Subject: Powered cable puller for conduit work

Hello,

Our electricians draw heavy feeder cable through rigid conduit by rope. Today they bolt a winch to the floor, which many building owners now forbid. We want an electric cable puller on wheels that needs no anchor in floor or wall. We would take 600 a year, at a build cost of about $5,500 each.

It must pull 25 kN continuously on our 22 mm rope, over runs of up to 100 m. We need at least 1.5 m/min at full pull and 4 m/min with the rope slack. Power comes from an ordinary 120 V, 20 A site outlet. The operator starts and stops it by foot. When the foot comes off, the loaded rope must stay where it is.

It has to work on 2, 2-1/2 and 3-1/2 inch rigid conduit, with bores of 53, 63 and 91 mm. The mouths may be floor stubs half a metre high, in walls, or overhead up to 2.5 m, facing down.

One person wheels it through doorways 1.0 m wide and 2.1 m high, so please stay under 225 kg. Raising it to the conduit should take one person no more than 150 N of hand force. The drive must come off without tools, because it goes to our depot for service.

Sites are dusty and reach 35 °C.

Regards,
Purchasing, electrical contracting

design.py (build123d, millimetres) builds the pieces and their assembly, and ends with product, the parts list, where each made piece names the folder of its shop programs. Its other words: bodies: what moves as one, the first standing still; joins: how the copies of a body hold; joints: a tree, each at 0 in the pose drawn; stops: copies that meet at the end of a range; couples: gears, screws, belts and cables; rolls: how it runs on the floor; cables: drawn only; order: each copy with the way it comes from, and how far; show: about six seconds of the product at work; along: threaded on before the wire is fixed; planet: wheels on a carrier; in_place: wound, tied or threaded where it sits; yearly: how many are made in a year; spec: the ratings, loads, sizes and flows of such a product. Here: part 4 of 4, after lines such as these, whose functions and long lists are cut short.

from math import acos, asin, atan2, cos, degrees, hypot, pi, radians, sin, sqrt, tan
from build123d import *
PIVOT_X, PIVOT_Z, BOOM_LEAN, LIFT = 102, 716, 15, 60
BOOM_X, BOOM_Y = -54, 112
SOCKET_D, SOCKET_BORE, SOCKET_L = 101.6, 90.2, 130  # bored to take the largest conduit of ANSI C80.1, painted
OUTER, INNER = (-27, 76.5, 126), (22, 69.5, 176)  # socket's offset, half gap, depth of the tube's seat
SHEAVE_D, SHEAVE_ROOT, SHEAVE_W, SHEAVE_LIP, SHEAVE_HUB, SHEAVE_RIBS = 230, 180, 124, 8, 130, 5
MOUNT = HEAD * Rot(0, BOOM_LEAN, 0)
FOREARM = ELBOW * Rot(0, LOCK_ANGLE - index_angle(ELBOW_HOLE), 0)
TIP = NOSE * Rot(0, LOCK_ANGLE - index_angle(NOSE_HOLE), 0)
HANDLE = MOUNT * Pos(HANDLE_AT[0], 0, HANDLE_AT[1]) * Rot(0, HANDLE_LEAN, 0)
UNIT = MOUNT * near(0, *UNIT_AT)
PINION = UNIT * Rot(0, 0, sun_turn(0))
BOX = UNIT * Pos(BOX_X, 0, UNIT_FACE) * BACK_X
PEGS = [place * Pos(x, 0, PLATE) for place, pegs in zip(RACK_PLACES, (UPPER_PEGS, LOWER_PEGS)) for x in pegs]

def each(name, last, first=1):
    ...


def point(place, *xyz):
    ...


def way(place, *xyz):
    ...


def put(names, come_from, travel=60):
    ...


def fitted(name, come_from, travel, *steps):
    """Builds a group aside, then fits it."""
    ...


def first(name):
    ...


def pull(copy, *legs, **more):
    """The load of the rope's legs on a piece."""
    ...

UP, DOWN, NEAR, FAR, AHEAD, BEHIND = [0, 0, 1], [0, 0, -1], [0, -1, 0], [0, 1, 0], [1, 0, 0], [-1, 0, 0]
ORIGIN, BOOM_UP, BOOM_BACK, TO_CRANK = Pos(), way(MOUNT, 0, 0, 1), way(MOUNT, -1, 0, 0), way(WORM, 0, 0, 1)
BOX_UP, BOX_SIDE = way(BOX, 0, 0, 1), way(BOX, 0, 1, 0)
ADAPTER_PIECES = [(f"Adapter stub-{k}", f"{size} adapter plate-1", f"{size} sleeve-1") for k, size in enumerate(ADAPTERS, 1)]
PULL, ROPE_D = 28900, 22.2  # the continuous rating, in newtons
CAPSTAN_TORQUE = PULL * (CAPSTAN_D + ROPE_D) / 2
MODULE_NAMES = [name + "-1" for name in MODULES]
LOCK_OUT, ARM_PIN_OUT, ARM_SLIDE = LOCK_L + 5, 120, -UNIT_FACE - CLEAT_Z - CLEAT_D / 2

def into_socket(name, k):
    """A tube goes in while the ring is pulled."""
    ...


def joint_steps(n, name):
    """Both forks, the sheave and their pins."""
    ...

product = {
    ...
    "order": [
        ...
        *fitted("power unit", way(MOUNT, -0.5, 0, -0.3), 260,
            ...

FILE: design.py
                *fitted("motor", NEAR, 90, {"put": ["Motor-1", "Motor tail-1", "Motor shaft-1"]},
                        put("Brush cap-1", way(UNIT, 1, 0, 0)), put("Brush cap-2", BOOM_BACK),
                        put("Pinion-1", FAR), put("Pinion pin-1", way(PINION, 0, 1, 0), 40)),
                put(each("Tie rod", 2), NEAR, 320), put(each("Tie nut", 2), NEAR),
                put("Key-1", way(UNIT, 1, 0, 0), 20), put("Key-2", BOOM_BACK, 20),
                *fitted("capstan", FAR, 170, first("Capstan-1"), put("Hub washer-1", NEAR, 70)), put("Capstan washer-1", FAR), put("Capstan bolt-1", FAR, 90),
                *fitted("arm", FAR, 180, first("Arm-1"), put("Cleat-1", BOOM_BACK)), put(["Roll pin-9", "Arm pin-1"], BOOM_BACK), put("Tail sheave-1", BOOM_BACK),
                put("Shoulder screw-1", BOOM_BACK, 100), put("Sheave nut-1", way(UNIT, 1, 0, 0), 18),
                *fitted("chassis", BOX_UP, 60, first("Chassis-1"), put(each("Earth stud", 2) + each("Module stud", 4), way(BOX, 0, 0, -1)),
                        put(each("Box nut", 9, 8), BOX_UP), put("Grommet-1", BOX_UP), put(each("Box nut", 3), FAR, 20),
                        put(each("Box nut", 5, 4), BOX_SIDE, 20), put(each("Box nut", 7, 6), way(BOX, 0, -1, 0), 20), put(each("Earth nut", 2), BOX_UP),
                        put("Small gland-1", FAR), put("Small gland nut-1", NEAR, 20),
                        put("Blower-1", way(BOX, 0, 0, -1)), put(each("Blower screw", 2), way(BOX, 0, 0, -1)),
                        *fitted("box end", NEAR, 60, first("Box end-1"), put("Earth stud-4", NEAR), put("Earth nut-4", FAR),
                                put("Gland-2", NEAR), put("Gland nut-2", FAR)),
                        put(each("Box screw", 3), NEAR), put("Heat sink-1", way(BOX, 0, 0, -1)), put(MODULE_NAMES, BOX_UP, 90),
                        put([*each("Module screw", 4), *each("Module nut", 4), "Rectifier screw-1"], BOX_UP, 90),
                        put(each("Supply screw", 2), way(BOX, 0, 0, -1))),
                put(each("Box bolt", 2), NEAR, 20), {"put": ["Band-1"], "in_place": "opened"},
                *fitted("lid", BOX_UP, 100, first("Lid-1"), put(each("Standoff", 6), BOX_UP), put("Panel-1", BOX_UP), put(each("Light pipe", 12), BOX_UP),
                        put("Earth stud-3", way(BOX, 0, -1, 0)), put("Earth nut-3", BOX_SIDE, 20),
                        put("Board-1", way(BOX, 0, 0, -1), 90), put(each("Board screw", 6), way(BOX, 0, 0, -1), 90),
                        put("Breaker-1", way(BOX, 0, -1, 0), 30), put("Switch guard-1", BOX_SIDE), put("Breaker nut-1", BOX_SIDE),
                        put("Gland-1", BOX_SIDE), put("Gland nut-1", way(BOX, 0, -1, 0), 20)),
                put(each("Box screw", 5, 4), way(BOX, 0, -1, 0)), put(each("Box screw", 7, 6), BOX_SIDE)),
        *[step for k in (1, 2) for step in fitted(f"unit pin {k}", NEAR, 210, first(f"Unit pin-{k}"), put(f"Roll pin-{k + 6}", BOOM_BACK))],
        put("Hitch clip-4", BOOM_BACK), put("Hitch clip-5", way(MOUNT, 1, 0, 0), 36),
        *fitted("handle", BOOM_BACK, 80, first("Handle bar-1"), put(["Handle hub-1", "Handle grip-1"], way(HANDLE, 1, 0, 0)),
                put("Handle sleeve-1", NEAR, 120)),
        put("Handle screw-1", NEAR, 160), put("Handle nut-1", FAR, 30),
        *fitted("boom", BOOM_UP, 200, *joint_steps(0, "elbow"), into_socket("Back tube-1", 0),
                {"group": "nose", "steps": [*joint_steps(1, "nose"), into_socket("Fore tube-1", 1)]}, into_socket("@nose", 2)),
        put("Set screw-1", NEAR),
        *[step for k, (stub, plate, sleeve) in enumerate(ADAPTER_PIECES, 1) for step in (
            *fitted(f"adapter {k}", NEAR, 90, first(plate), put(stub, FAR), put(sleeve, NEAR)), put(f"Hitch clip-{k}", way(PEGS[3], 1, 0, 0), 36))],
        put(["Plug-1", "Plug pins-1"], UP), put(["Pedal-1", "Treadle-1"], UP),
    ],
    "spec": {
        "grams": 200000, "volts": 120, "watts": 2400,
        "work": [{"drive": "motor", "by": "motor", "out": "capstan", "newtons": CAPSTAN_TORQUE, "rated": 5700},
                 {"drive": "crank", "by": "arm", "out": "lift", "travel": LIFT}],
        "loads": [{"joint": "capstan", "newton_metres": CAPSTAN_TORQUE / 1000}, {"joint": "crank", "newtons": 200},
                  # The rope pulls on the capstan and, with both legs, on each sheave; the conduit pushes back on the nose, in the rope's line.
                  pull("Capstan-1", BOOM_UP, at=point(UNIT, 0, 0, -BOOM_Y)), pull("Sheave-1", way(MOUNT, 0, 0, -1), way(FOREARM, 0, 0, -1)),
                  pull("Sheave-2", way(FOREARM, 0, 0, 1), way(TIP, 0, 0, -1)),
                  pull("Socket-4", way(TIP, 0, 0, 1), at=point(TIP, (SHEAVE_ROOT + ROPE_D) / 2, 0, -INNER[2] - SOCKET_L))],
    },

    "show": [
        {"move": {"elbow lock": LOCK_OUT}, "seconds": 0.4}, {"move": {"elbow": 84}, "seconds": 0.8}, {"move": {"elbow lock": 0, "nose lock": LOCK_OUT}, "seconds": 0.4},
        {"move": {"nose": 96}, "seconds": 0.6}, {"move": {"nose lock": 0}, "seconds": 0.3},
        {"move": {"crank": 2880}, "seconds": 1.6}, {"move": {"treadle": 4}, "seconds": 0.2}, {"light": True, "seconds": 0.2},
        {"move": {"motor": 155800, "elbow sheave": -242, "nose sheave": -242, "tail sheave": -1020}, "seconds": 2.2, "steady": True},
    ],
}
